# Panel ammeter, 0 to 4 A DC

**Who needs it and why**
- Builders of chargers, transmitters and small switchboards want the load current visible at a glance, with no separate supply.
- The product is a flush-mounted panel ammeter with a pointer and a scale.

**Reading**
- 0 to 4 A direct current, marked every 0.2 A and usable from the first mark.
- Error within 2.5% of full scale on an upright panel. A 10 K change in temperature may add as much again.
- The pointer settles within 4 s.
- The user can reset zero from the front, by at least 2% of the scale each way.

**Electrical**
- At most 100 mV lost at 4 A.
- Must survive 40 A for 5 s, and 4 A connected backwards.
- 2 kV for one minute between terminals and panel.

**Fit**
- Round panel hole of 56.5 to 57 mm; four M3 screws on a 51 mm square.
- Meters stand side by side at 70 mm pitch.
- At most 60 mm behind the panel's front face, terminals included.
- Panels may be steel, aluminium or laminate. The reading must not depend on which.
- Customers' cables end in M4 ring lugs, with nuts tightened to 1.2 N·m.
- Mass up to 150 g.

**Environment and service**
- Indoors, 0 to 40 °C, dusty. It need not be watertight.
- Opening a calibrated meter must leave a visible trace.

**Business**
- 30,000 a year.
- Middle price: cost matters, but not at the expense of the reading.
- Processes and suppliers are open.

**Design reasoning**

## What the brief comes down to

The panel hole leaves a barrel of about 56 mm for everything behind the panel. Three load cases set the sizes: 4 A continuously, 40 A for 5 s, and 1.2 N·m on the terminal nuts. The reading itself depends on a few micronewton-metres of torque, so friction, centring and balance matter more than strength.

## Getting a steady reading from 4 A

**1. A moving coil, not a moving iron.** A moving-iron meter is simpler, but its torque follows the square of the current. At 0.2 A it has 1/400 of its full-scale torque. A moving coil in an even field has 1/20, and about 1/33 in the uneven field accepted below, so the first mark is usable if pivot friction stays well below that.

**2. The magnet sits inside the coil.** A magnet outside the coil could fit the 50 mm bore, but its flux would run close to the barrel wall, where a steel panel would draw some of it away. Here a 10 x 10 mm alnico core magnet sends its flux across the gaps into a closed sintered ring. The ring is 18 mm outside and 13.4 mm inside. Its field weakens away from the poles, so the marks crowd from 6° apart near mid-scale to 2.5° at the ends. I accept that for the shielding.

**3. Thirty turns and two hairsprings.** The springs give 4 µN·m each at 90°, so 82° of swing needs 2 x 4 x 82/90 = 7.3 µN·m. The coil gives 30 turns x 1.16 cm² x 0.2 T x 10 mA = 7.0 µN·m. The magnet has about a quarter in hand and is weakened to set full scale. The springs also carry the coil current and are wound in opposite senses, so that warmth does not shift the zero.

**4. The former is the brake.** The coil is wound on a closed aluminium frame, a shorted turn whose eddy currents damp the swing.

## Carrying the current past the coil

**5. An internal shunt.** Through a hairspring of 0.035 x 0.5 mm, 4 A would be 230 A/mm². A 2 mm wire between the terminals takes the load current instead. Copper would need 1.9 m for 10.5 milliohms, so I use nickel silver, folded three times. At the ordinary grade's 0.30 µΩ·m, its free length of 110 mm gives 10.5 milliohms and 42 mV.

**6. A series resistor against copper's drift.** Coil, springs and resistor are 0.91, 1.07 and 2.2 ohm, so 42 mV drives 10 mA. Copper's 0.4% per kelvin shrinks to 0.4 x 0.91/4.18 = 0.09% per kelvin. A 3.9 ohm resistor would bring that down to 0.06%, but it would pass only 7.1 mA, and even the full magnet would then give about 6.2 of the 7.3 µN·m.

## Keeping the coil free in a 1.7 mm gap

**7. One casting holds the magnetic parts.** The former clears the magnet by 0.4 mm and the winding clears the ring by 0.5 mm. Separate plates and pillars would add up their errors across that gap. A zinc frame instead carries two 2.6 mm rods that fit 2.68 mm grooves in both magnet and ring. Rods, spigots and the front jewel's thread are cut in one set-up. Zinc is non-magnetic, so the rods do not short the gap.

**8. A brass rear bridge** fits 3.96 mm spigots in 4 mm sockets. Hardened pivots run in sapphire jewels with 0.04 mm of end play.

**9. A light pointer, balanced by sliding coils.** It is 0.2 mm aluminium strip, with a tail and two side arms that carry small bronze weights. Thin spring strips under the dial screws stop it 6.7° beyond each end of the scale.

**10. The pivot sits 8.5 mm below the dial's centre.** The marks then start at 23 mm radius. With a central pivot, their outer ends at 25.8 mm would run off the 24 mm radius dial. The figures are 3 mm high and stand inside the arc of marks, since the window shows only 2.9 mm of dial beyond the end marks. They also lie just short of the pointer's broad tip, so that only its 0.4 mm stem crosses them.

## Zero from outside a closed case

**11. An off-centre pin in a fork.** A slotted button under the window turns a pin 1 mm off centre. The pin rocks a fork that holds the front spring's outer end. A full turn only rocks the fork out and back, so the button needs no stop. Bowed washers hold both by friction.

## Case, terminals and seal

**12. Phenolic case and base.** They insulate the terminals from the panel and stand the shunt's heat. The movement mounts on the base, so it can be calibrated open; the case then closes over it. Mounted in the case, it would be hidden as soon as its wires were joined. A rib in the bore finds a slot in the base before the pin reaches the fork.

**13. Keyed terminals.** Each M4 stud has a 7 mm hexagon sunk 3 mm into the base. If the hexagon alone takes 1.2 N·m, the phenolic sees about 50 MPa, against roughly 150 MPa in compression.

**14. A sealable screw.** The top case screw sits in a brass cup that takes wax. The cup lies in a 0.6 mm spot face, so that it passes the panel hole.

## Making 30,000 a year

- **Case, base, button, insulating bush:** pressed phenolic. In the case and base this asks for draft, walls of about 2 to 3 mm, and threads in brass. Side holes are drilled in a jig.
- **Frame:** zinc die casting, with the fits milled.
- **Ring:** pressed and sintered with its grooves.
- **Fork, tag, anchor, stops, pointer, washers:** press tools, from strip.
- **Rear bridge and dial:** blanked. The bridge's sockets and thread are then machined; the dial's marks and figures are engraved.
- **Studs, fork nut, seal cup:** cold-headed brass.
- **Pivot bases:** turned. **Former:** wrapped strip, welded and anodised.
- **Shunt and weights:** bent or coiled wire.
- **Bought:** magnet, jewels, pivots, hairsprings, resistor, glass, winding wire, inserts, clip and standard fasteners.

## Order of assembly

1. Wind the coil. Cement on the pivot bases, pivots and pointer in a jig, then fit the springs' inner ends.
2. Fit the front jewel, tag, fork, washer and fork nut to the frame.
3. Slide coil and magnet onto the rods together, then the ring. Screw on the rear bridge.
4. Fit bush, anchor and rear jewel; set the end play and lock it. Solder the springs' outer ends and balance the coil.
5. Fit nuts, studs, shunt and resistor to the base. Screw on the movement and solder the leads.
6. Slide the dial under the pointer, screw it down with the stops, and calibrate upright.
7. Cement the glass into the case; fit button, washer and clip.
8. Close the case, fit the screws, test, and seal the cup.

## Check against the brief

- **0 to 4 A:** met. The shunt's 42 mV across 4.18 ohm gives the coil 10 mA. The full magnet then gives about 8.7 µN·m, and is weakened to the 7.3 needed.
- **Marks every 0.2 A:** met, 21 marks, 1.0 mm apart at the tightest, with a figure at each whole ampere. Whether the first mark is usable isn't shown yet: pivot friction there is to be measured.
- **2.5% error:** to be tested.
- **10 K change:** copper adds 0.9%; the whole meter is to be tested.
- **Settling in 4 s:** to be tested.
- **Zero reset:** met. Play leaves 0.6 mm of throw at 6.5 mm, which is 2.6° of pointer or 3% of the scale.
- **100 mV:** met, 42 mV.
- **40 A for 5 s:** at 10.5 milliohms, 84 J warm 2.9 g of wire by about 70 K, below solder's melting point from 40 °C. The pointer's blow on its stop is to be tested.
- **Reversed 4 A:** the pointer meets the lower stop; to be tested.
- **2 kV:** to be tested. The case screws end in blind holes, behind about 2 mm of phenolic.
- **Panel hole:** to be tested. Seal cup and base rim together need 56.2 mm with the base centred, and the base's play in the bore can add 0.1 mm. That leaves 0.2 mm for errors in the pressings. The base's rim is 55.8 mm for this reason: at 56.2 mm, cup and rim would need 56.4 mm, and the play could use up the 0.1 mm then spare. With the base off centre, the smaller rim bares less than 0.1 mm of the case's 55.7 mm end.
- **M3 pattern:** met, 3.5 mm holes on 51 mm.
- **70 mm pitch:** met, 62.2 mm at the flange's back.
- **60 mm depth:** met, 50.5 mm.
- **Panel material:** to be tested.
- **M4 lugs:** met. Two nuts and washers leave 4 mm of the 12 mm stud for lugs and thread.
- **1.2 N·m:** the sum above covers crushing of the phenolic; splitting of the boss round the hexagon is to be tested.
- **150 g:** met, about 110 g.
- **Dust and 0 to 40 °C:** to be tested.
- **Trace of opening:** met, by the wax.
- **Price:** not costed.

Trade-offs I accept: the cemented glass is hard to replace. The zero adjuster loses over a third of its throw to play.

Still open: the two lower case screws are countersunk and wedge against brittle phenolic, because they must lie flush to pass the panel. A tightening torque that doesn't crack the case has to be found before release; failing that, the screws need flat-seated heads in spot faces, and must be 5 mm long instead of 6 so that they don't meet the ends of their blind holes.

design.py (build123d, millimetres) builds the pieces and their assembly, and ends with product, the parts list, where each made piece names the folder of its shop programs. Its other words: bodies: what moves as one, the first standing still; joins: how the copies of a body hold; joints: a tree, each at 0 in the pose drawn; holds_by: the pair that keeps a setting, or hand, or load; flexible: thin and springy; stops: copies that meet at the end of a range; loops: pins that close a linkage; springs: their two ends; cables: drawn only; order: each copy with the way it comes from, and how far; show: about six seconds of the product at work; along: threaded on before the wire is fixed; flexes: a piece that bends as the hinge; in_place: wound, tied or threaded where it sits; yearly: how many are made in a year; spec: the ratings, loads, sizes and flows of such a product. Part 1 of 2:

FILE: design.py
"""Moving-coil panel ammeter, 0 to 4 A, with a core magnet and an internal shunt."""
from math import asin, atan2, cos, degrees, pi, radians, sin, sqrt, tan

from build123d import *

# The meter's own axes: x to the right, y up the dial, z out of the panel; z = 0 is the flange's face.

# Case: mates with a panel hole of 56.5 to 57 and four M3 screws
FLANGE, FLANGE_T, FLANGE_R, FLANGE_EDGE = 62, 4.5, 7, 0.5
HOLE_PITCH, HOLE_D, EDGE = 51, 3.5, 0.2
CROWN_Z, CROWN_DROP, BEZEL_ROUND, BEZEL_BLEND = 3.7, 1.1, 4, 0.5
BARREL_D, BARREL_END = 56.3, -41
DRAFT, BARREL_DRAFT = 1, 0.5
BORE_D = 50  # at the glass
WINDOW_R, SILL_Y, WINDOW_CORNER, WINDOW_SLOPE, WINDOW_ROUND = 23, -4.9, 2, 20, 1.5
GLASS_Z, GLASS_T, GLASS_R, GLASS_FOOT, GLASS_ROOM = 1.3, 2, 24.3, -8, 0.5
INSIDE_Z = GLASS_Z - GLASS_T
CASE_SCREW_Z = -35.7
CASE_SCREW_L, CLEAR_D, SINK_D, SIDE_HOLE = 6, 2.4, 4.2, 6.7  # blind in the base, to keep clear of live metal
CASE_SCREW_ANGLES = (90, 225, 315)
KEY_W, KEY_H, KEY_END, KEY_SLOT = 2.7, 1, -38.5, 2.3  # a rib in the bore finds the base's slot before the pin reaches the fork
BARREL_R = BARREL_D / 2 + (CASE_SCREW_Z + FLANGE_T) * tan(radians(BARREL_DRAFT))  # at the screws
CUP_D, CUP_RIM, CUP_H, CUP_FLOOR, CUP_HOLE, CUP_ROUND = 6.8, 0.6, 0.8, 0.45, 3.2, 0.25
SPOT_D, SPOT_DEPTH = 7, 0.6  # the cup lies in a spot face, so that it passes the panel
CSK_D, CSK_LAND = 3.8, 0.2  # head of an ISO 2009 M2 screw

# Zero button
BUTTON_Y, BUTTON_D, BUTTON_DOME, BUTTON_SLOT, BUTTON_TURN = -15, 6.3, 0.6, 0.6, 13
BUTTON_SEAT, BUTTON_H, BUTTON_PLAY = 1.5, 1.8, 0.3
STEM_D, STEM_END, PIN_D, PIN_END, PIN_LEAD, THROW = 4, -4.2, 1.5, -6.9, 0.4, 1
CLIP_D, CLIP_T, CLIP_GROOVE, CLIP_PLAY = 7, 0.6, 3.2, 0.05  # groove for a DIN 6799 clip 3.2

# Bowed washers: the fork's presses with 0.5 N, the button's brakes it with 7 N
BOW_HOLE, BOW_R, BOW_ANGLE = 4.2, 14, 10  # each side's slope as fitted
BOW_D, BOW_T, BOW_FREE = 7, 0.08, 7  # the fork's, and how much more it slopes when free
BRAKE_D, BRAKE_T, BRAKE_FREE = 9, 0.2, 5  # the button's
BOW_H, BRAKE_H = (t + BOW_R * (1 - 1 / cos(radians(BOW_ANGLE))) + d / 2 * tan(radians(BOW_ANGLE))
                  for d, t in ((BOW_D, BOW_T), (BRAKE_D, BRAKE_T)))

# Base and terminals
BASE_D, BACK_Z = 55.8, -43  # the rim leaves the seal cup room to pass the panel
FLOOR_Z, SKIRT_Z, SKIRT_WALL, SKIRT_PLAY, PAD_PLAY = -39, -32, 2.3, 0.3, 0.1
LUG_W, LUG_R, NUT_R = 8, 19, 24  # pockets for DIN 562 M2 square nuts
NUT_AF, NUT_H, POCKET_PLAY = 4, 1.2, 0.3
PILLAR_X, PILLAR_D, INSERT_D, INSERT_L = 19, 7, 3, 6
WEB_D = 4  # between pillar, lug and skirt
STUD_X, STUD_Y, STUD_D, STUD_OUT, STUD_POINT = 12, 4, 4, 12, 0.5  # M4 terminals
STUD_AF, STUD_HEAD, STUD_SEAT, STUD_SLOT, STUD_SLOT_DEPTH = 7, 5.5, -40.5, 2.1, 2.2
BOSS_D, BOSS_H = 12, 1.5  # round the studs' heads
WASHER_T, TERMINAL_NUT_H = 0.8, 3.2
WIRE_Z = STUD_SEAT + STUD_HEAD - STUD_SLOT_DEPTH

# Shunt: 42 mV and 0.17 W at 4 A; 40 A for 5 s warm its 2.9 g by 70 K.
AMPS, DROP, SHUNT_D, RESISTIVITY = 4, 0.042, 2, 0.3e-3
SHUNT_L = DROP / AMPS * pi * SHUNT_D**2 / 4 / RESISTIVITY  # free length between the studs
SHUNT_BEND, SHUNT_LEG = STUD_X / 3, 11
SHUNT_LOOP = (SHUNT_L - 3 * pi * SHUNT_BEND) / 2 - SHUNT_LEG + STUD_AF / sqrt(3)
RESISTOR_D, RESISTOR_L, LEAD_D, LEAD_L, RESISTOR_Y = 2.5, 6.3, 0.6, 4.5, -5  # size 0207, leads cut short
CRADLE_W, CRADLE_L = 5, 11.5
RESISTOR_AT = Pos(-STUD_X, RESISTOR_Y, WIRE_Z + LEAD_D / 2) * Rot(X=90)

# Dial
PIVOT_Y = -8.5
DIAL_R, DIAL_Z, DIAL_T = 24, -7, 0.6
NOTCH_R, NOTCH_Y, FLARE_Y, FLARE_ANGLE, NOTCH_ROUND = 7.7, -8, -6.8, 40, 3
DIAL_SCREW_X, DIAL_SCREW_Y = 13, -2.3
SCALE_R, TICK_SHORT, TICK_LONG, TICK_DEPTH, TICK_VEE = 23, 1.5, 2.8, 0.28, 60
TICKS = (-41, -38.5, -34.5, -31, -26.5, -21.5, -17, -11, -5.5, 0.5, 5.5,
         9.5, 14.5, 18.5, 22.5, 26, 29.5, 32.5, 35.5, 38.5, 41)  # degrees clockwise, one each 0.2 A
FIGURE_R, FIGURE_X, FIGURE_Y, FIGURE_LINE = 17.3, 0.7, 1.3, 0.4
FIGURES = (((-1, -1), (-1, 1), (1, 1), (1, -1), (-1, -1)),  # 0 to 4, each as a path of straight strokes
           ((-0.6, 1), (0, 1), (0, -1)),
           ((-1, 1), (1, 1), (1, 0), (-1, 0), (-1, -1), (1, -1)),
           ((-1, 1), (1, 1), (1, 0), (-1, 0), (1, 0), (1, -1), (-1, -1)),
           ((-1, 1), (-1, 0), (1, 0), (1, 1), (1, -1)))
STOP_D, STOP_T, STOP_W, STOP_REACH, STOP_H, STOP_ANGLE = 3.8, 0.06, 0.8, 3.9, 3, 45  # thin spring strip
M2, M2_PITCH, M2_CORE, M2_FIT = 2, 0.4, 1.6, 2.2
SCREW_L, SCREW_HEAD_D, SCREW_HEAD_H, SCREW_SLOT = 6, 4, 1.5, 0.5

# Magnet and coil. At 4 A, coil 0.91, springs 1.07 and swamping resistor 2.2 ohm take 10 mA from the shunt;
# 30 turns of 1.16 cm2 in 0.2 T then balance the springs' 7.2 uN m. The magnet gives a quarter more, and is weakened to set full scale.
MID_Z, CORE_D, CORE_L, YOKE_BORE, YOKE_D = -17.5, 10, 10, 13.4, 18
POLE_ANGLE = 13  # clockwise from mid-scale, which gives the ticks their spacing
ROD_X, ROD_D, GROOVE_D = 5.9, 2.6, 2.68  # grooves in magnet and yoke fit two rods of the frame, which centre them and set the poles
GLUE = 0.05  # room for cement, on the diameter
SEAT_Z = MID_Z + CORE_L / 2
FORMER_IN, FORMER_T, FORMER_W, FORMER_BEND, FORMER_GAP = 10.8, 0.2, 3.2, 0.4, 0.05
COIL, TURNS_A_LAYER, WIRE_D = 12, 15, 0.2  # two layers, drawn as one solid

# Frame and bridges
BRIDGE_Z, BRIDGE_T, BRIDGE_L, BRIDGE_W, BRIDGE_ROUND = -6, 2, 13.6, 7.2, 0.6
WING_Z, WING_T, WING_R = DIAL_Z - DIAL_T, 1.6, 3
LEG_X, LEG_W, STOCK = 4.1, 3.4, 0.3
RELIEF_D, RELIEF_Z, RELIEF_H = 12.8, -8.6, 3  # room in the legs for the front spring and the balance arms
POST_D, POST_END, POST_THREAD, POST_DRILL = 5.6, -27.5, 5.5, 7
SPIGOT_D, SPIGOT_H, SOCKET_D, SOCKET_DEPTH = 3.96, 1, 4, 0.7  # the posts' ends locate the rear bridge
REAR_T, REAR_W = 2, 7
REAR_Z = POST_END + SOCKET_DEPTH - REAR_T

# Bearings, measured outward from the coil's end
FOOT_D, FOOT_T, HUB_D, HUB_H, COLLET_D, COLLET_H = 3, 0.3, 2.2, 0.9, 1.6, 2.5
PIVOT_D, PIVOT_L, PIVOT_FOOT, PIVOT_CONE, PIVOT_TIP = 0.6, 3, 0.5, 60, 0.03
JEWEL_GAP, JEWEL_L, JEWEL_BORE, JEWEL_CONE, JEWEL_TIP, END_PLAY = 0.3, 6, 0.9, 90, 0.1, 0.04
SPRING_T, SPRING_W, SPRING_TURNS, SPRING_TAIL, ANCHOR_R = 0.035, 0.5, 5, 0.7, 4.2

# Zero fork, solder tag and rear anchor
STRIP_T, RING_D, TAB_W, TAB_H = 0.3, 7.2, 1.4, 4.2
FORK_HOLE, FORK_W, FORK_L, FORK_ROOT, FORK_SLOT = 4.2, 4, 9, 4, 1.8
TAG_D, TAG_W, TAG_REACH, TAG_H, TAG_ANGLE = 6.4, 2.4, 5.5, 1.8, 15
FORK_NUT_D, FORK_NUT_H, FORK_NUT_ROUND, SHOULDER_D = 5.2, 1.2, 0.4, 4
ANCHOR_D, ANCHOR_HOLE, ANCHOR_TAIL, ANCHOR_H = 6, 3.2, 6.5, 4.9
BUSH_L, BUSH_T, FIBRE_T, LOCK_NUT_H = 11.6, 1.2, 0.5, 1
PEG_X, PEG_D, PEG_H, PEG_HOLE = 4, 1.6, 1, 1.7

POINTER_T, POINTER_W, POINTER_Z, POINTER_BEND = 0.2, 0.4, -5.7, 1.2
CRANK_R, CRANK_ANGLE, CRANK_W, CRANK_END = 7.7, 75, 0.6, 8.8  # one steep crank under the bridge
LANCE_R, LANCE_L, LANCE_W, TIP_R, TIP_W = 20.5, 3, 1, 23.7, 0.3
CROSS_D, CROSS_HOLE, ARM_W, ARM_L, TAIL_L = 2.8, 1.7, 0.8, 6, 9
ARM_POINT = 0.25  # leads the weights on
WEIGHT_WIRE, WEIGHT_BORE, WEIGHT_PITCH, WEIGHT_TURNS = 0.3, 0.9, 0.32, 5  # coils that slip over the arms, and are held by lacquer
SIDE_WEIGHT_R, TAIL_WEIGHT_R = 3.7, 5.8  # slid in the wet lacquer until the coil balances in its jewels
WEIGHT_R, WEIGHT_L = (WEIGHT_BORE + WEIGHT_WIRE) / 2, WEIGHT_TURNS * WEIGHT_PITCH
CROSS_Z = MID_Z + COIL / 2 + HUB_H
CRANK_H = POINTER_Z - POINTER_T - CROSS_Z
CRANK_FOOT = CRANK_R - CRANK_H / tan(radians(CRANK_ANGLE))

BELOW = (Align.CENTER, Align.CENTER, Align.MAX)
ABOVE = (Align.CENTER, Align.CENTER, Align.MIN)
ONWARD = (Align.CENTER, Align.MIN)


def radial(angle, r):
    """A place on a case screw's axis, with z pointing outward."""
    return Rot(Z=angle) * Pos(r, 0, CASE_SCREW_Z) * Rot(Y=90)


CUP_AT = radial(CASE_SCREW_ANGLES[0], BARREL_R - SPOT_DEPTH)
SCREW_SEATS = [CUP_AT, *[radial(a, BARREL_R) for a in CASE_SCREW_ANGLES[1:]]]


def arch(r, foot, corner):
    """A circle cut off flat below: window and glass."""
    with BuildSketch() as shape:
        Circle(r)
        split(bisect_by=Plane.XZ.offset(-foot), keep=Keep.BOTTOM)
        fillet(shape.vertices().group_by(Axis.Y)[0], corner)
    return shape.sketch


def upturn(width, t, reach, height):
    """A tab along +y, bent up at an inner radius of one thickness; its inner face lies at reach."""
    with BuildPart() as tab:
        with BuildSketch(Plane.YZ):
            with BuildLine():
                bend = JernArc((reach - t, t / 2), (1, 0), 1.5 * t, 90)
                Line(bend @ 1, (reach + t / 2, height))
            trace(line_width=t)
        extrude(amount=width / 2, both=True)
    return tab.part


def make_case(drilled=True):
    with BuildPart() as case:
        with BuildSketch():
            RectangleRounded(FLANGE, FLANGE, FLANGE_R)
        extrude(amount=-FLANGE_T, taper=-DRAFT)
        fillet(case.edges().group_by(Axis.Z)[-1], FLANGE_EDGE)
        with BuildSketch(Plane.XZ) as bezel:
            with BuildLine():
                rim = TangentArc((0, CROWN_Z), (FLANGE / 2, CROWN_Z - CROWN_DROP), tangent=(1, 0))
                Polyline(rim @ 1, (FLANGE / 2, -FLANGE_T), (0, -FLANGE_T), rim @ 0)
            make_face()
            fillet(bezel.vertices().sort_by_distance(rim @ 1)[0], BEZEL_ROUND)
            split(bisect_by=Plane.XZ.offset(FLANGE_EDGE), keep=Keep.BOTTOM)
        revolve()
        corners = case.faces().filter_by(Plane.XY).group_by(Axis.Z)[-1]
        fillet(corners.edges().filter_by(GeomType.CIRCLE).group_by(SortBy.RADIUS)[-1], BEZEL_BLEND)
        with BuildSketch(Plane.XY.offset(-FLANGE_T)):
            Circle(BARREL_D / 2)
        extrude(amount=BARREL_END + FLANGE_T, taper=BARREL_DRAFT)
        with BuildSketch(Plane.XY.offset(INSIDE_Z)):
            Circle(BORE_D / 2)
        extrude(amount=BARREL_END - INSIDE_Z, taper=-DRAFT, mode=Mode.SUBTRACT)
        with BuildSketch(Plane.XY.offset(INSIDE_Z)):
            with Locations((0, KEY_H - BORE_D / 2)):
                Rectangle(KEY_W, KEY_W, align=(Align.CENTER, Align.MAX))
        extrude(amount=KEY_END - INSIDE_Z, taper=BARREL_DRAFT)
        with BuildSketch(Plane.XY.offset(INSIDE_Z)):
            add(arch(GLASS_R + GLASS_ROOM, GLASS_FOOT - GLASS_ROOM, WINDOW_CORNER))
        extrude(amount=GLASS_T, taper=DRAFT, mode=Mode.SUBTRACT)
        with BuildSketch(Plane.XY.offset(GLASS_Z)):
            add(arch(WINDOW_R, SILL_Y, WINDOW_CORNER))
        extrude(amount=CROWN_Z, taper=-WINDOW_SLOPE, mode=Mode.SUBTRACT)
        fillet(case.edges(Select.LAST).filter_by(lambda e: e.bounding_box().min.Z > GLASS_Z + 1), WINDOW_ROUND)
        with Locations((0, BUTTON_Y, CROWN_Z)):
            CounterBoreHole((STEM_D + BUTTON_PLAY) / 2, (BUTTON_D + BUTTON_PLAY) / 2, CROWN_Z - BUTTON_SEAT, FLANGE_T * 2)
        with BuildSketch(Plane.XY.offset(-FLANGE_T)):
            with GridLocations(HOLE_PITCH, HOLE_PITCH, 2, 2):
                Circle(HOLE_D / 2)
        extrude(amount=FLANGE_T, taper=-DRAFT, mode=Mode.SUBTRACT)
        fillet(case.edges(Select.LAST).group_by(Axis.Z)[-1], EDGE)
        with Locations(CUP_AT):
            Cylinder(SPOT_D / 2, CUP_H, align=ABOVE, mode=Mode.SUBTRACT)
        if drilled:
            with Locations(*SCREW_SEATS):
                CounterSinkHole(CLEAR_D / 2, SINK_D / 2, CASE_SCREW_L, 90)
    return case.part


def make_base(drilled=True):
    mouth = BORE_D / 2 + (INSIDE_Z - BARREL_END) * tan(radians(DRAFT))
    skirt_r = mouth - SKIRT_PLAY
    with BuildPart() as base:
        with BuildSketch(Plane.XY.offset(BARREL_END)):
            Circle(BASE_D / 2)
        extrude(amount=BACK_Z - BARREL_END, taper=DRAFT)
        fillet(base.edges().sort_by(Axis.Z)[0], FLANGE_EDGE)
        fillet(base.edges().sort_by(Axis.Z)[-1], EDGE)
        with BuildSketch(Plane.XY.offset(BARREL_END)):
            Circle(skirt_r)
        extrude(amount=SKIRT_Z - BARREL_END, taper=DRAFT)
        # pads back the case's wall under its screws
        with BuildSketch(Plane.XY.offset(BARREL_END)):
            with Locations(*[Rot(Z=a) * Pos(mouth, 0) for a in CASE_SCREW_ANGLES]):
                Rectangle(LUG_W, LUG_W)
            Circle(mouth - PAD_PLAY, mode=Mode.INTERSECT)
        extrude(amount=SKIRT_Z - BARREL_END, taper=DRAFT)
        with BuildSketch(Plane.XY.offset(SKIRT_Z)):
            Circle(skirt_r - SKIRT_WALL)
            with Locations(*[Rot(Z=a) * Pos(LUG_R + LUG_W / 2, 0) for a in CASE_SCREW_ANGLES]):
                RectangleRounded(LUG_W, LUG_W, 1, mode=Mode.SUBTRACT)
        extrude(amount=FLOOR_Z - SKIRT_Z, taper=DRAFT, mode=Mode.SUBTRACT)
        # slot for the case's rib
        with BuildSketch(Plane.XY.offset(FLOOR_Z)):
            with Locations((0, -skirt_r)):
                Rectangle(KEY_SLOT, LUG_W)
        extrude(amount=SKIRT_Z - FLOOR_Z, taper=-DRAFT, mode=Mode.SUBTRACT)
        # webs join the pillars solidly to the skirt and the lower lugs
        with Locations(*[(x, PIVOT_Y - PILLAR_D / 2, FLOOR_Z) for x in (-PILLAR_X, PILLAR_X)]):
            Cylinder(WEB_D / 2, SKIRT_Z - FLOOR_Z, align=ABOVE)
        with Locations(*[(x, PIVOT_Y, REAR_Z) for x in (-PILLAR_X, PILLAR_X)]):
            height = REAR_Z - FLOOR_Z
            Cone(PILLAR_D / 2 + height * tan(radians(DRAFT)), PILLAR_D / 2, height, align=BELOW)
            Cylinder(INSERT_D / 2, INSERT_L, align=BELOW, mode=Mode.SUBTRACT)
        # bosses for the studs, and a cradle for the resistor
        with BuildSketch(Plane.XY.offset(FLOOR_Z)):
            with Locations((-STUD_X, STUD_Y), (STUD_X, STUD_Y)):
                Circle(BOSS_D / 2)
            with Locations((-STUD_X, STUD_Y)):
                Rectangle(CRADLE_W, CRADLE_L, align=(Align.CENTER, Align.MAX))
        extrude(amount=BOSS_H, taper=DRAFT)
        with Locations(RESISTOR_AT):
            Cylinder((RESISTOR_D + GLUE) / 2, RESISTOR_L, mode=Mode.SUBTRACT)
        # nut pockets
        with BuildSketch(Plane.XY.offset(CASE_SCREW_Z - NUT_AF / 2)):
            with Locations(*[Rot(Z=a) * Pos(NUT_R - (NUT_H + POCKET_PLAY) / 2, 0) for a in CASE_SCREW_ANGLES]):
                Rectangle(NUT_H + POCKET_PLAY, NUT_AF + POCKET_PLAY)
        extrude(amount=SKIRT_Z - FLOOR_Z, taper=-DRAFT, mode=Mode.SUBTRACT)
        # hexagon pockets key the studs
        with BuildSketch(Plane.XY.offset(STUD_SEAT)):
            with Locations((-STUD_X, STUD_Y), (STUD_X, STUD_Y)):
                RegularPolygon((STUD_AF + POCKET_PLAY) / 2, 6, major_radius=False, rotation=90)
        extrude(amount=FLOOR_Z + BOSS_H - STUD_SEAT, mode=Mode.SUBTRACT)
        with Locations((-STUD_X, STUD_Y, STUD_SEAT), (STUD_X, STUD_Y, STUD_SEAT)):
            Hole((STUD_D + POCKET_PLAY) / 2)
        if drilled:
            with Locations(*[radial(a, BARREL_R) for a in CASE_SCREW_ANGLES]):
                Cylinder(CLEAR_D / 2, SIDE_HOLE, align=BELOW, mode=Mode.SUBTRACT)
    return base.part


def make_zero_button():
    groove = INSIDE_Z - BRAKE_H + CLIP_PLAY
    top = BUTTON_SEAT + BUTTON_H
    with BuildPart() as button:
        with BuildSketch(Plane.XZ):
            with BuildLine():
                dome = TangentArc((0, top + BUTTON_DOME), (BUTTON_D / 2, top), tangent=(1, 0))
                Polyline(dome @ 1, (BUTTON_D / 2, BUTTON_SEAT), (STEM_D / 2, BUTTON_SEAT),
                         (STEM_D / 2, STEM_END), (0, STEM_END), dome @ 0)
            make_face()
            with Locations((CLIP_GROOVE / 2, groove)):
                Rectangle(STEM_D, CLIP_T + CLIP_PLAY, align=(Align.MIN, Align.MAX), mode=Mode.SUBTRACT)
        revolve()
        with Locations((0, -THROW, STEM_END)):
            Cylinder(PIN_D / 2, STEM_END - PIN_END, align=BELOW)
        chamfer(button.edges().sort_by(Axis.Z)[0], PIN_LEAD)
        with Locations((0, 0, top - BUTTON_DOME)):
            Box(BUTTON_D * 2, BUTTON_SLOT, BUTTON_H, align=ABOVE, mode=Mode.SUBTRACT)
    return button.part

def make_frame(machined=True):
    """Front bridge, two wings for the dial, two rods between magnet and yoke, two posts for the rear bridge."""
    screw_y = DIAL_SCREW_Y - PIVOT_Y
    with BuildPart() as frame:
        with BuildSketch(Plane.XY.offset(WING_Z)) as wings:
            RectangleRounded(2 * (DIAL_SCREW_X + WING_R), BRIDGE_W, WING_R)
            with Locations((-DIAL_SCREW_X, screw_y / 2), (DIAL_SCREW_X, screw_y / 2)):
                SlotCenterToCenter(screw_y, 2 * WING_R, rotation=90)
            fillet(wings.vertices().filter_by(lambda v: abs(v.Y - BRIDGE_W / 2) < 0.01 and abs(v.X) < DIAL_SCREW_X), 1)
        extrude(amount=-WING_T, taper=DRAFT)
        with BuildSketch(Plane.XY.offset(WING_Z)):
            Rectangle(BRIDGE_L, BRIDGE_W)
        extrude(amount=BRIDGE_Z - WING_Z, taper=DRAFT)
        fillet(frame.edges().group_by(Axis.Z)[-1].filter_by(Axis.Y), BRIDGE_ROUND)
        with Locations((0, 0, BRIDGE_Z - BRIDGE_T)):
            Box(2 * LEG_X, 2 * BRIDGE_W, WING_T, align=BELOW, mode=Mode.SUBTRACT)
        with BuildSketch(Plane.XY.offset(WING_Z - WING_T)):
            with PolarLocations((ROD_X + DIAL_SCREW_X) / 2, 2):
                SlotCenterToCenter(DIAL_SCREW_X - ROD_X, LEG_W)
            with Locations((-DIAL_SCREW_X, screw_y / 2), (DIAL_SCREW_X, screw_y / 2)):
                SlotCenterToCenter(screw_y, POST_D, rotation=90)
        extrude(amount=SEAT_Z - WING_Z + WING_T, taper=DRAFT)
        with BuildSketch(Plane.XY.offset(SEAT_Z)):
            with PolarLocations(ROD_X, 2):
                Circle(ROD_D / 2 + (0 if machined else STOCK))
        extrude(amount=-CORE_L, taper=0 if machined else DRAFT)
        with BuildSketch(Plane.XY.offset(SEAT_Z)):
            with PolarLocations(DIAL_SCREW_X, 2):
                Circle(POST_D / 2 - STOCK)
        extrude(amount=POST_END - SEAT_Z, taper=DRAFT)
        if machined:
            with BuildSketch(Plane.XY.offset(POST_END)):
                with PolarLocations(DIAL_SCREW_X, 2):
                    Circle(POST_D / 2)
                    Circle(SPIGOT_D / 2, mode=Mode.SUBTRACT)
            extrude(amount=SPIGOT_H, mode=Mode.SUBTRACT)
            with Locations((0, 0, RELIEF_Z)):
                Cylinder(RELIEF_D / 2, RELIEF_H, align=BELOW, mode=Mode.SUBTRACT)
            with Locations((0, 0), (-DIAL_SCREW_X, screw_y), (DIAL_SCREW_X, screw_y)):
                Hole(M2 / 2)
            with Locations((-DIAL_SCREW_X, 0, POST_END), (DIAL_SCREW_X, 0, POST_END)):
                Cylinder(M2 / 2, POST_THREAD, align=ABOVE, mode=Mode.SUBTRACT)
                Cylinder(M2_CORE / 2, POST_DRILL, align=ABOVE, mode=Mode.SUBTRACT)
    return frame.part


def sleeve(outside, bore, length):
    with BuildPart() as tube:
        with BuildSketch():
            Circle(outside / 2)
            Circle(bore / 2, mode=Mode.SUBTRACT)
        extrude(amount=length)
    return tube.part


def make_yoke(length=CORE_L):
    with BuildPart() as yoke:
        add(sleeve(YOKE_D, YOKE_BORE, length))
        with PolarLocations(ROD_X, 2):
            Hole(GROOVE_D / 2)
    return yoke.part


def make_rear_bridge(machined=True):
    with BuildPart() as bridge:
        with BuildSketch():
            SlotCenterToCenter(2 * PILLAR_X, REAR_W)
            for x, d in ((PEG_X, PEG_HOLE), (DIAL_SCREW_X, M2_FIT), (PILLAR_X, CLEAR_D)):
                with PolarLocations(x, 2):
                    Circle(d / 2, mode=Mode.SUBTRACT)
        extrude(amount=REAR_T)
        if machined:
            Hole(M2 / 2)
            with Locations((-DIAL_SCREW_X, 0, REAR_T), (DIAL_SCREW_X, 0, REAR_T)):
                Hole(SOCKET_D / 2, SOCKET_DEPTH)
    return bridge.part


def make_former():
    """Welded shut at its seam: a shorted turn, which damps the swing."""
    with BuildPart() as former:
        with BuildSketch(Plane.YZ):
            RectangleRounded(FORMER_IN + 2 * FORMER_T, FORMER_IN + 2 * FORMER_T, FORMER_BEND + FORMER_T)
            RectangleRounded(FORMER_IN, FORMER_IN, FORMER_BEND, mode=Mode.SUBTRACT)
            Rectangle(FORMER_GAP, COIL, align=(Align.CENTER, Align.MAX), mode=Mode.SUBTRACT)
        extrude(amount=FORMER_W / 2, both=True)
    return former.part


def make_winding():
    inside = FORMER_IN + 2 * FORMER_T
    with BuildPart() as turn:
        with BuildSketch(Plane.YZ):
            RectangleRounded(COIL, COIL, FORMER_BEND + (COIL - FORMER_IN) / 2)
        extrude(amount=WIRE_D / 2, both=True)
        chamfer(turn.faces().filter_by(Axis.X).edges(), WIRE_D / 4)
    with BuildPart() as winding:
        with GridLocations(WIRE_D, 0, TURNS_A_LAYER, 1):
            add(turn.part)
        with BuildSketch(Plane.YZ):
            RectangleRounded(inside, inside, FORMER_BEND + FORMER_T)
        extrude(amount=FORMER_W, both=True, mode=Mode.SUBTRACT)
    return winding.part


def make_pivot_base():
    with BuildPart() as base:
        for d, h in ((FOOT_D, FOOT_T), (HUB_D, HUB_H), (COLLET_D, COLLET_H)):
            Cylinder(d / 2, h, align=ABOVE)
        with Locations((0, 0, COLLET_H)):
            Hole((PIVOT_D + GLUE) / 2, COLLET_H - PIVOT_FOOT)
    return base.part


def balance_cross():
    with BuildSketch() as cross:
        Circle(CROSS_D / 2)
        Rectangle(2 * ARM_L, ARM_W)
        Rectangle(ARM_W, TAIL_L, align=(Align.CENTER, Align.MAX))
        chamfer(cross.vertices().filter_by(lambda v: v.center().length > ARM_L), ARM_POINT)
    return cross.sketch


def lance():
    with BuildSketch() as tip:
        with Locations((0, CRANK_END)):
            Rectangle(POINTER_W, LANCE_R - CRANK_END, align=ONWARD)
        with Locations((0, LANCE_R)):
            Ellipse(LANCE_W / 2, LANCE_L / 2)
            Rectangle(TIP_W, TIP_R - LANCE_R, align=ONWARD)
    return tip.sketch


def make_pointer():
    """Balance cross, crank and lance in one strip."""
    with BuildPart() as pointer:
        with BuildSketch(Plane.YZ):
            with BuildLine():
                FilletPolyline((CROSS_D / 4, POINTER_T / 2), (CRANK_FOOT, POINTER_T / 2),
                               (CRANK_R, CRANK_H + POINTER_T / 2), (CRANK_END, CRANK_H + POINTER_T / 2),
                               radius=POINTER_BEND + POINTER_T / 2)
            trace(line_width=POINTER_T)
        extrude(amount=CRANK_W / 2, both=True)
        extrude(balance_cross(), POINTER_T)
        extrude(lance().moved(Pos(Z=CRANK_H)), POINTER_T)
        Hole(CROSS_HOLE / 2)
    return pointer.part


def make_balance_weight():
    with BuildPart() as weight:
        with BuildLine():
            path = Helix(WEIGHT_PITCH, WEIGHT_L, WEIGHT_R)
        with BuildSketch(Plane(path @ 0, z_dir=path % 0)):
            Circle(WEIGHT_WIRE / 2)
        sweep(is_frenet=True)
    return weight.part


def lug(ring, hole, t, width, reach, height, tail=None):
    """A ring with an upturned tab on +y, and the sketch of a tail."""
    with BuildPart() as piece:
        with BuildSketch():
            Circle(ring / 2)
            Rectangle(width, reach - t, align=ONWARD)
            if tail:
                add(tail)
            Circle(hole / 2, mode=Mode.SUBTRACT)
        extrude(amount=t)
        add(upturn(width, t, reach, height))
    return piece.part


def make_zero_fork():
    with BuildSketch() as tines:
        with Locations((0, -FORK_L / 2)):
            RectangleRounded(FORK_W, FORK_L, 0.5)
        with Locations((0, -FORK_L)):
            SlotOverall(2 * (FORK_L - FORK_ROOT), FORK_SLOT, rotation=90, mode=Mode.SUBTRACT)
    return lug(RING_D, FORK_HOLE, STRIP_T, TAB_W, ANCHOR_R, TAB_H, tines.sketch)


def make_rear_anchor():
    with BuildSketch() as tail:
        with Locations((0, -ANCHOR_TAIL / 2)):
            SlotOverall(ANCHOR_TAIL, TAG_W, rotation=90)
        SlotOverall(BUSH_L, 2 * PEG_HOLE)
        with PolarLocations(PEG_X, 2):
            Circle(PEG_HOLE / 2, mode=Mode.SUBTRACT)
    return lug(ANCHOR_D, ANCHOR_HOLE, STRIP_T, TAB_W, ANCHOR_R, ANCHOR_H, tail.sketch)


def make_bush():
    """Keeps the rear anchor off the bridge and the jewel screw; two pegs through all three stop it turning."""
    with BuildPart() as bush:
        with BuildSketch():
            SlotOverall(BUSH_L, ANCHOR_D)
            Circle(M2_FIT / 2, mode=Mode.SUBTRACT)
        extrude(amount=BUSH_T)
        with Locations((-PEG_X, 0, BUSH_T / 2), (PEG_X, 0, BUSH_T / 2)):
            Cylinder(PEG_D / 2, BUSH_T + 2 * PEG_H)
    return bush.part


def make_solder_tag():
    return lug(TAG_D, M2_FIT, STRIP_T, TAG_W, TAG_REACH, TAG_H)


def make_pointer_stop():
    return lug(STOP_D, M2_FIT, STOP_T, STOP_W, STOP_REACH, STOP_H)


def bowed_washer(d, t):
    with BuildPart() as washer:
        with BuildSketch(Plane.YZ):
            with BuildLine():
                bow = CenterArc((0, BOW_R + t), BOW_R + t / 2, -90 - BOW_ANGLE, 2 * BOW_ANGLE)
                PolarLine(bow @ 0, d / 2, 180 - BOW_ANGLE)
                PolarLine(bow @ 1, d / 2, BOW_ANGLE)
            trace(line_width=t)
        extrude(amount=d, both=True)
        add(sleeve(d, BOW_HOLE, d), mode=Mode.INTERSECT)
    return washer.part


def make_spring_washer():
    return bowed_washer(BOW_D, BOW_T)


def make_button_washer():
    return bowed_washer(BRAKE_D, BRAKE_T)


def make_fork_nut():
    """Locks the front jewel screw, and takes a forked driver; the zero fork turns on its shoulder."""
    with BuildPart() as nut:
        Cylinder(FORK_NUT_D / 2, FORK_NUT_H, align=ABOVE)
        fillet(nut.edges().sort_by(Axis.Z)[-1], FORK_NUT_ROUND)
        Cylinder(SHOULDER_D / 2, STRIP_T + BOW_H, align=BELOW)
        Hole(M2 / 2)
        with Locations((0, 0, FORK_NUT_H)):
            Box(2 * FORK_NUT_D, SCREW_SLOT, SCREW_SLOT, align=BELOW, mode=Mode.SUBTRACT)
    return nut.part


def tick(length):
    """A vee groove along +y from the scale's arc."""
    half = TICK_DEPTH * tan(radians(TICK_VEE / 2))
    with BuildPart() as groove:
        with BuildSketch(Plane.XZ.offset(-SCALE_R)):
            Polygon((-half, 0), (0, -TICK_DEPTH), (half, 0), align=None)
        extrude(amount=-length)
    return groove.part


def figure(path):
    """A figure's groove, centred on its own origin."""
    with BuildPart() as groove:
        with BuildSketch():
            for (a, b), (c, d) in zip(path, path[1:]):
                with Locations((FIGURE_X * (a + c) / 2, FIGURE_Y * (b + d) / 2)):
                    Rectangle(FIGURE_X * abs(a - c) + FIGURE_LINE, FIGURE_Y * abs(b - d) + FIGURE_LINE)
        extrude(amount=-TICK_DEPTH)
    return groove.part


def make_dial():
    throat = sqrt(NOTCH_R**2 - (FLARE_Y - NOTCH_Y) ** 2)
    mouth = throat + DIAL_R * tan(radians(FLARE_ANGLE))
    with BuildPart() as dial:
        with BuildSketch() as plate:
            Circle(DIAL_R)
            with Locations((0, NOTCH_Y)):
                Circle(NOTCH_R, mode=Mode.SUBTRACT)
            with Locations((0, FLARE_Y)):
                Polygon((-throat, 0), (-mouth, -DIAL_R), (mouth, -DIAL_R), (throat, 0), align=None, mode=Mode.SUBTRACT)
            fillet(plate.vertices().filter_by(lambda v: v.Y < FLARE_Y + 0.01), NOTCH_ROUND)
            with Locations((-DIAL_SCREW_X, DIAL_SCREW_Y), (DIAL_SCREW_X, DIAL_SCREW_Y)):
                Circle(M2_FIT / 2, mode=Mode.SUBTRACT)
        extrude(amount=DIAL_T)
        for k, angle in enumerate(TICKS):
            with Locations(Pos(0, PIVOT_Y, DIAL_T) * Rot(Z=-angle)):
                add(tick(TICK_SHORT if k % 5 else TICK_LONG), mode=Mode.SUBTRACT)
        for path, angle in zip(FIGURES, TICKS[::5]):
            numeral = figure(path)
            with Locations(Pos(0, PIVOT_Y, DIAL_T) * Rot(Z=-angle) * Pos(0, FIGURE_R)):
                add(numeral, mode=Mode.SUBTRACT)
    return dial.part


def make_stud():
    with BuildPart() as stud:
        with BuildSketch():
            RegularPolygon(STUD_AF / 2, 6, major_radius=False)
        extrude(amount=STUD_HEAD)
        Cylinder(STUD_D / 2, STUD_SEAT - BACK_Z + STUD_OUT, align=BELOW)
        chamfer(stud.edges().sort_by(Axis.Z)[0], STUD_POINT)
        with Locations((0, 0, STUD_HEAD)):
            Box(2 * STUD_AF, STUD_SLOT, STUD_SLOT_DEPTH, align=BELOW, mode=Mode.SUBTRACT)
    return stud.part


def make_shunt():
    with BuildPart() as shunt:
        with BuildLine():
            run = Line((-STUD_X, 0), (-STUD_X, SHUNT_LEG))
            for turn, length in ((-180, SHUNT_LOOP), (180, SHUNT_LOOP), (-180, SHUNT_LEG)):
                bend = JernArc(run @ 1, run % 1, SHUNT_BEND, turn)
                run = Line(bend @ 1, bend @ 1 + bend % 1 * length)
        with BuildSketch(Plane.XZ):
            with Locations((-STUD_X, 0)):
                Circle(SHUNT_D / 2)
        sweep()
    return shunt.part


def make_seal_cup():
    """A countersunk washer whose rim can hold a wax seal."""
    with BuildPart() as cup:
        Cylinder(CUP_D / 2, CUP_H, align=ABOVE)
        with Locations((0, 0, CUP_FLOOR)):
            Cylinder(CUP_D / 2 - CUP_RIM, CUP_H, align=ABOVE, mode=Mode.SUBTRACT)
            CounterSinkHole(CUP_HOLE / 2, CSK_D / 2, CUP_H, 90)
        fillet(cup.edges().group_by(Axis.Z)[-1], CUP_ROUND)
    return cup.part


# Bought parts


def make_glass():
    with BuildPart() as glass:
        with BuildSketch():
            add(arch(GLASS_R, GLASS_FOOT, WINDOW_CORNER))
        extrude(amount=GLASS_T)
    return glass.part


def make_insert():
    with BuildPart() as insert:
        Cylinder(INSERT_D / 2, INSERT_L, align=BELOW)
        Hole(M2 / 2)
    return insert.part


def make_magnet():
    """Its grooves are ground to its grain, which lies along y; a paint dot shows its front end. It is magnetised in the finished movement."""
    with BuildPart() as magnet:
        Cylinder(CORE_D / 2, CORE_L)
        with PolarLocations(ROD_X, 2, POLE_ANGLE):
            Hole(GROOVE_D / 2)
    return magnet.part


def rounded_point(d, length, angle, tip):
    """A pin whose cone ends in a ball: the pivot, and the hollow of its jewel."""
    with BuildPart() as pin:
        with BuildSketch(Plane.XZ):
            with BuildLine():
                ball = CenterArc((0, length - tip), tip, angle / 2, 90 - angle / 2)
                shoulder = (ball @ 0).Y - (d / 2 - (ball @ 0).X) / tan(radians(angle / 2))
                Polyline(ball @ 1, (0, 0), (d / 2, 0), (d / 2, shoulder), ball @ 0)
            make_face()
        revolve()
    return pin.part


def make_pivot():
    return rounded_point(PIVOT_D, PIVOT_L, PIVOT_CONE, PIVOT_TIP)


def make_jewel_screw():
    # Bore and cone are a sapphire, which also insulates the pivot; it is drawn in one with its screw
    seat = PIVOT_FOOT + PIVOT_L - COLLET_H - JEWEL_GAP + END_PLAY / 2
    with BuildPart() as screw:
        Cylinder(M2 / 2, JEWEL_L, align=ABOVE)
        add(rounded_point(JEWEL_BORE, seat, JEWEL_CONE, JEWEL_TIP), mode=Mode.SUBTRACT)
        with Locations((0, 0, JEWEL_L)):
            Box(2 * M2, 0.3, 0.5, align=BELOW, mode=Mode.SUBTRACT)
    return screw.part


def make_hairspring():
    """A spiral of half turns, from the collet outward."""
    inner, outer, halves = (COLLET_D + SPRING_T) / 2, ANCHOR_R - SPRING_T / 2, 2 * SPRING_TURNS
    with BuildPart() as spring:
        with BuildSketch():
            with BuildLine():
                arc = CenterArc((0, 0), inner, 0, 90)
                for k in range(halves):
                    arc = JernArc(arc @ 1, arc % 1, inner + (outer - inner) * (k + 0.5) / halves, 180)
                Line(arc @ 1, arc @ 1 + arc % 1 * SPRING_TAIL)
            trace(line_width=SPRING_T)
        extrude(amount=SPRING_W / 2, both=True)
    return spring.part


def make_screw():
    with BuildPart() as screw:
        with BuildSketch(Plane.XZ):
            with BuildLine():
                dome = TangentArc((0, SCREW_HEAD_H), (SCREW_HEAD_D / 2, 0.3), tangent=(1, 0))
                Polyline(dome @ 1, (SCREW_HEAD_D / 2, 0), (M2 / 2, 0), (M2 / 2, -SCREW_L), (0, -SCREW_L), dome @ 0)
            make_face()
        revolve()
        with Locations((0, 0, SCREW_HEAD_H)):
            Box(2 * SCREW_HEAD_D, SCREW_SLOT, 0.9, align=BELOW, mode=Mode.SUBTRACT)
    return screw.part


def make_case_screw():
    with BuildPart() as screw:
        with BuildSketch(Plane.XZ):
            Polygon((0, 0), (0, -CASE_SCREW_L), (M2 / 2, -CASE_SCREW_L), (M2 / 2, (M2 - CSK_D) / 2 - CSK_LAND),
                    (CSK_D / 2, -CSK_LAND), (CSK_D / 2, 0), align=None)
        revolve()
        Box(SCREW_SLOT, SINK_D, 0.5, align=BELOW, mode=Mode.SUBTRACT)
    return screw.part


def make_nut(d, across, height, sides=6):
    with BuildPart() as nut:
        with BuildSketch():
            RegularPolygon(across / 2, sides, major_radius=False, rotation=45 if sides == 4 else 0)
            Circle(d / 2, mode=Mode.SUBTRACT)
        extrude(amount=height)
    return nut.part


def make_clip():
    with BuildPart() as clip:
        add(sleeve(CLIP_D, CLIP_GROOVE, CLIP_T))
        Box(2.7, CLIP_D, CLIP_T, align=(Align.CENTER, Align.MIN, Align.MIN), mode=Mode.SUBTRACT)
    return clip.part


def make_resistor():
    with BuildPart() as resistor:
        Cylinder(RESISTOR_D / 2, RESISTOR_L)
        fillet(resistor.edges().filter_by(GeomType.CIRCLE), 0.6)
        Cylinder(LEAD_D / 2, RESISTOR_L + 2 * LEAD_L)
    return resistor.part


def fork_angle(turn):
    """Where the button's pin sets the fork. The pointer's rest moves by half as much."""
    return degrees(atan2(THROW * sin(radians(turn)), PIVOT_Y - BUTTON_Y + THROW * cos(radians(turn))))


FOOT_Y = FLANGE / 2 + FLANGE_T * tan(radians(DRAFT))
LEAN = atan2(FOOT_Y - BASE_D / 2, -FLANGE_T - BARREL_END)
METER = Pos(0, 0, FOOT_Y * cos(LEAN) + FLANGE_T * sin(LEAN)) * Rot(X=90 - degrees(LEAN))
AXIS = METER * Pos(0, PIVOT_Y)
COIL_AT = AXIS * Rot(Z=-TICKS[0])
FLIP = Rot(Y=180)
COIL_ENDS = [COIL_AT * Pos(Z=MID_Z) * turn * Pos(Z=COIL / 2) for turn in (Rot(), FLIP)]
BEARINGS = [AXIS * Pos(Z=MID_Z) * turn * Pos(Z=COIL / 2 + COLLET_H) for turn in (Rot(), FLIP)]
BUTTON = METER * Pos(0, BUTTON_Y) * Rot(Z=BUTTON_TURN)
FORK_TURN = fork_angle(BUTTON_TURN)
FORK = AXIS * Rot(Z=FORK_TURN) * Pos(Z=BRIDGE_Z + 2 * STRIP_T) * FLIP
FORK_NUT = AXIS * Pos(Z=BRIDGE_Z + 2 * STRIP_T + BOW_H)
TAG = AXIS * Pos(Z=BRIDGE_Z) * Rot(Z=TAG_ANGLE - 90)
ANCHOR = AXIS * Pos(Z=REAR_Z - BUSH_T - STRIP_T)
SPRINGS = [BEARINGS[0] * Rot(Z=FORK_TURN) * Pos(Z=-SPRING_W / 2), BEARINGS[1] * Pos(Z=-SPRING_W / 2)]

WEIGHTS = [COIL_AT * Pos(Z=CROSS_Z + POINTER_T / 2) * Rot(Z=a) * Pos(X=r - WEIGHT_L / 2) * Rot(Y=90)
           for a, r in ((0, SIDE_WEIGHT_R), (180, SIDE_WEIGHT_R), (270, TAIL_WEIGHT_R))]
DIAL_SCREWS = [METER * Pos(side * DIAL_SCREW_X, DIAL_SCREW_Y, DIAL_Z) * Rot(Z=side * STOP_ANGLE) for side in (-1, 1)]
STUDS = [METER * Pos(x, STUD_Y) for x in (-STUD_X, STUD_X)]
RESISTOR = METER * RESISTOR_AT

if __name__ == "__main__":
    screw, stop, stud, weight = make_screw(), make_pointer_stop(), make_stud(), make_balance_weight()
    pivot_base, pivot, jewel, spring = make_pivot_base(), make_pivot(), make_jewel_screw(), make_hairspring()
    case_screw, case_nut, insert = make_case_screw(), make_nut(M2, NUT_AF, NUT_H, sides=4), make_insert()

    nut, washer = make_nut(STUD_D, STUD_AF, TERMINAL_NUT_H), sleeve(9, 4.3, WASHER_T)
    stack = WASHER_T + TERMINAL_NUT_H
    assembly = Compound(children=[
        METER * make_case(),  # Case-1
        METER * Pos(Z=INSIDE_Z) * make_glass(),  # Glass-1
        BUTTON * make_zero_button(),  # Zero button-1
        BUTTON * Pos(Z=INSIDE_Z - BRAKE_H) * make_button_washer(),  # Button washer-1
        BUTTON * Pos(Z=INSIDE_Z - BRAKE_H - CLIP_T) * make_clip(),  # Button clip-1
        METER * make_base(),  # Base-1
        *[AXIS * Pos(x, 0, REAR_Z) * insert for x in (-PILLAR_X, PILLAR_X)],  # Insert
        *[at * Pos(Z=STUD_SEAT) * Rot(Z=90) * stud for at in STUDS],  # Terminal stud
        *[at * Pos(Z=BACK_Z - k * stack) * FLIP * washer for k in (0, 1) for at in STUDS],  # Terminal washer
        *[at * Pos(Z=BACK_Z - k * stack - WASHER_T) * FLIP * nut for k in (0, 1) for at in STUDS],  # Terminal nut
        METER * Pos(0, STUD_Y, WIRE_Z + SHUNT_D / 2) * make_shunt(),  # Shunt-1
        RESISTOR * make_resistor(),  # Series resistor-1
        AXIS * make_frame(),  # Frame-1
        AXIS * Pos(Z=MID_Z) * Rot(Z=-POLE_ANGLE) * make_magnet(),  # Magnet-1
        AXIS * Pos(Z=SEAT_Z - CORE_L) * make_yoke(),  # Yoke-1
        AXIS * Pos(Z=REAR_Z) * make_rear_bridge(),  # Rear bridge-1
        *[AXIS * Pos(x, 0, REAR_Z) * FLIP * screw for x in (-DIAL_SCREW_X, DIAL_SCREW_X)],  # Bridge screw
        *[AXIS * Pos(x, 0, REAR_Z + REAR_T) * screw for x in (-PILLAR_X, PILLAR_X)],  # Mounting screw
        *[at * Pos(Z=JEWEL_GAP) * jewel for at in BEARINGS],  # Jewel screw
        TAG * make_solder_tag(),  # Solder tag-1
        FORK * make_zero_fork(),  # Zero fork-1
        FORK_NUT * Rot(Z=90) * FLIP * make_spring_washer(),  # Spring washer-1
        FORK_NUT * make_fork_nut(),  # Fork nut-1
        AXIS * Pos(Z=REAR_Z) * FLIP * make_bush(),  # Insulating bush-1
        ANCHOR * make_rear_anchor(),  # Rear anchor-1
        ANCHOR * FLIP * sleeve(5, M2_FIT, FIBRE_T),  # Insulating washer-1
        ANCHOR * FLIP * Pos(Z=FIBRE_T) * make_nut(M2, NUT_AF, LOCK_NUT_H),  # Lock nut-1
        COIL_AT * Pos(Z=MID_Z) * make_former(),  # Coil former-1
        COIL_AT * Pos(Z=MID_Z) * make_winding(),  # Winding-1
        *[at * pivot_base for at in COIL_ENDS],  # Pivot base
        *[at * Pos(Z=PIVOT_FOOT) * pivot for at in COIL_ENDS],  # Pivot
        COIL_AT * Pos(Z=CROSS_Z) * make_pointer(),  # Pointer-1
        *[at * weight for at in WEIGHTS],  # Balance weight
        *[at * spring for at in SPRINGS],  # Hairspring
        METER * Pos(Z=WING_Z) * make_dial(),  # Dial-1
        *[at * stop for at in DIAL_SCREWS],  # Pointer stop
        *[at * Pos(Z=STOP_T) * Rot(Z=a) * screw for at, a in zip(DIAL_SCREWS, (90, 75))],  # Dial screw
        METER * CUP_AT * make_seal_cup(),  # Seal cup-1
        *[METER * at * Pos(Z=lift) * case_screw for at, lift in zip(SCREW_SEATS, (CUP_FLOOR + CSK_LAND, 0, 0))],  # Case screw
        *[METER * radial(a, NUT_R - NUT_H) * case_nut for a in CASE_SCREW_ANGLES],  # Case nut
    ])


def point(place, x=0, y=0, z=0):
    return list((place * Pos(x, y, z)).position)


def way(place, x=0, y=0, z=0):
    return list((place * Pos(x, y, z)).position - place.position)


def made(name, material, finish, **more):
    return {name: {"folder": name.lower().replace(" ", "_"), "material": material, "finish": finish, **more}}


def thread(start, end, male=True):
    return [{"male": male, "d": M2, "pitch": M2_PITCH, "from": [0, 0, start], "to": [0, 0, end]}]


def put(copies, source, travel):
    return {"put": copies.split(", "), "from": source, "travel": travel}


FRONT, REAR, UP = way(METER, z=1), way(METER, z=-1), way(METER, y=1)
# The pointer's edge meets the outer corner of a stop's upright
CORNER = Pos(DIAL_SCREW_X, DIAL_SCREW_Y - PIVOT_Y) * Rot(Z=STOP_ANGLE) * Pos(STOP_W / 2, STOP_REACH + STOP_T)
SWING = degrees(atan2(CORNER.position.X, CORNER.position.Y) - asin(POINTER_W / 2 / CORNER.position.length))
LOW, HIGH = -SWING - TICKS[0], SWING - TICKS[0]
FORK_SWING = degrees(asin(THROW / (PIVOT_Y - BUTTON_Y)))  # without the play of pin and stem, which takes a third of it
ROUND_HEAD = {"bought": "slotted round head screw M2x6", "material": "brass", "finish": "nickel", "grams": 0.2,
              "threads": thread(0, -SCREW_L)}

product = {
    "name": "Moving-coil panel ammeter, 0 to 4 A",
    "yearly": 30000,
    "pieces": {
        **made("Case", "bakelite", "black plastic"),
        **made("Base", "bakelite", "black plastic"),
        **made("Zero button", "bakelite", "black plastic"),
        **made("Frame", "zinc", "zinc", threads=thread(BRIDGE_Z - BRIDGE_T, BRIDGE_Z, male=False)),
        **made("Yoke", "sintered steel", "blackened steel"),  # pure iron powder, without carbon
        **made("Rear bridge", "brass C260", "brass", threads=thread(0, REAR_T, male=False)),
        **made("Coil former", "aluminium 5052-H32", "aluminium"),
        **made("Pivot base", "brass C360", "brass"),
        **made("Pointer", "aluminium 7075-T6", "black paint"),
        **made("Balance weight", "phosphor bronze", "bronze"),
        **made("Spring washer", "phosphor bronze", "bronze", flexible=True),
        **made("Button washer", "phosphor bronze", "bronze", flexible=True),
        **made("Zero fork", "brass C260", "brass"),
        **made("Solder tag", "brass C260", "tin"),
        **made("Rear anchor", "brass C260", "brass"),
        **made("Insulating bush", "bakelite", "brown plastic"),
        **made("Fork nut", "brass C260", "nickel", threads=thread(-STRIP_T - BOW_H, FORK_NUT_H, male=False)),
        **made("Dial", "aluminium 5052-H32", "#e6d9b4 paint", inside="black paint"),  # the ticks and figures are filled after painting
        **made("Pointer stop", "nickel silver", "nickel silver", flexible=True),
        **made("Terminal stud", "brass C260", "brass"),
        **made("Shunt", "nickel silver", "nickel silver"),
        **made("Seal cup", "brass C260", "brass"),
        "Glass": {"bought": "sheet glass 2 mm, cut to size", "material": "glass", "finish": "clear", "grams": 6.6},
        "Magnet": {"bought": f"alnico 8 core magnet 10 x 10, ground, with two grooves {90 - POLE_ANGLE} deg from its poles, front end marked",
                   "material": "alnico", "finish": "steel", "grams": 5.6},
        "Winding": {"bought": "enamelled copper wire 0.18 mm, 1.4 m (30 turns)", "material": "copper", "finish": "#c0392b paint", "grams": 0.32},
        "Jewel screw": {"bought": "sapphire vee jewel screw M2x6", "material": "brass", "finish": "brass", "grams": 0.1, "threads": thread(0, JEWEL_L)},
        "Pivot": {"bought": "instrument pivot 0.6 x 3, hardened, cone ground, tip lapped to R0.03", "material": "tool steel O1",
                  "finish": "steel", "grams": 0.006},
        "Hairspring": {"bought": "instrument hairspring 0.035 x 0.5, heat-set, graded to 4 uN m at 90 deg", "material": "phosphor bronze",
                       "finish": "bronze", "grams": 0.012, "flexible": True},
        "Series resistor": {"bought": "wire-wound resistor 0207, 2.2 ohm 0.5 W", "material": "ceramic", "finish": "green paint", "grams": 0.2},
        "Insulating washer": {"bought": "hard fibre washer 2.2 x 5 x 0.5", "material": "phenolic laminate", "finish": "brown plastic", "grams": 0.01},
        "Lock nut": {"bought": "ISO4035 M2", "finish": "brass"},
        "Button clip": {"bought": "DIN6799 3.2"},
        "Insert": {"bought": "INSERT M2x6"},  # the knurled kind for moulding in
        "Terminal washer": {"bought": "ISO7089 M4", "finish": "brass"},
        "Terminal nut": {"bought": "ISO4032 M4", "finish": "brass"},
        "Case nut": {"bought": "square nut DIN 562 M2", "material": "brass", "finish": "brass", "grams": 0.13,
                     "threads": thread(0, NUT_H, male=False)},
        "Case screw": {"bought": "slotted countersunk screw ISO 2009 M2x6", "material": "brass", "finish": "nickel", "grams": 0.2,
                       "threads": thread((M2 - CSK_D) / 2 - CSK_LAND, -CASE_SCREW_L)},
        "Dial screw": ROUND_HEAD, "Bridge screw": ROUND_HEAD, "Mounting screw": ROUND_HEAD,
    },
    "bodies": {
        "case": ["Case-1"],
        "coil": ["Coil former-1", "Winding-1", "Pivot base-1", "Pivot base-2", "Pivot-1", "Pivot-2", "Pointer-1",
                 "Balance weight-1", "Balance weight-2", "Balance weight-3", "Hairspring-1", "Hairspring-2"],  # only the springs' inner ends turn with it
        "button": ["Zero button-1", "Button clip-1"],
        "fork": ["Zero fork-1"],
    },
    # Glue is epoxy cement, but elastic cement round the glass, and lacquer on winding, weights and jewel screws once they are set
    "joins": [
        ["Glass-1", "Case-1", "glue"], ["Insert-1", "Base-1", "overmould"], ["Insert-2", "Base-1", "overmould"],
        *[[f"Case nut-{k}", "Base-1", "glue"] for k in (1, 2, 3)], *[[f"Terminal stud-{k}", "Base-1", "glue"] for k in (1, 2)],
        ["Shunt-1", "Terminal stud-1", "solder"], ["Shunt-1", "Terminal stud-2", "solder"],
        ["Series resistor-1", "Terminal stud-1", "solder"], ["Series resistor-1", "Base-1", "glue"],
        ["Jewel screw-1", "Frame-1", "glue"], ["Jewel screw-2", "Rear bridge-1", "glue"], ["Lock nut-1", "Jewel screw-2", "glue"],
        ["Magnet-1", "Frame-1", "glue"], ["Yoke-1", "Frame-1", "glue"], ["Winding-1", "Coil former-1", "glue"],
        *[[f"Pivot base-{k}", other, "glue"] for k in (1, 2) for other in ("Winding-1", f"Pivot-{k}")],
        ["Pointer-1", "Pivot base-1", "glue"], *[[f"Balance weight-{k}", "Pointer-1", "glue"] for k in (1, 2, 3)],
        ["Hairspring-1", "Pivot base-1", "solder"], ["Hairspring-2", "Pivot base-2", "solder"],
        ["Hairspring-1", "Zero fork-1", "solder"], ["Hairspring-2", "Rear anchor-1", "solder"],
    ],
    # The coil turns on its pivots and the fork on its nut; each hairspring is soldered at both ends, and bends as they turn
    "joints": [
        {"name": "pointer", "type": "hinge", "on": "case", "moves": "coil", "at": point(AXIS, z=MID_Z), "axis": REAR,
         "range": [LOW, HIGH], "holds_by": "load", "flexes": "Hairspring-2"},
        {"name": "zero", "type": "hinge", "on": "case", "moves": "button", "at": point(BUTTON), "axis": FRONT,
         "holds_by": ["Button washer-1", "Button clip-1"]},
        {"name": "fork", "type": "hinge", "on": "case", "moves": "fork", "at": point(FORK), "axis": FRONT,
         "range": [-FORK_SWING - FORK_TURN, FORK_SWING - FORK_TURN], "holds_by": ["Spring washer-1", "Zero fork-1"], "flexes": "Hairspring-1"},
    ],
    "loops": [{"between": ["fork", "button"], "type": "slot", "at": point(BUTTON, 0, -THROW, BRIDGE_Z + 1.5 * STRIP_T),
               "axis": FRONT, "along": way(FORK, y=1)}],
    "stops": [{"joint": "pointer", "at": LOW, "between": ["Pointer-1", "Pointer stop-1"]},
              {"joint": "pointer", "at": HIGH, "between": ["Pointer-1", "Pointer stop-2"]}],
    "springs": [{"copy": f"Hairspring-{k}", "from": [body, point(at, -SPRING_TAIL, ANCHOR_R)], "to": ["coil", point(at, COLLET_D / 2)]}
                for k, body, at in zip((1, 2), ("fork", "case"), SPRINGS)],
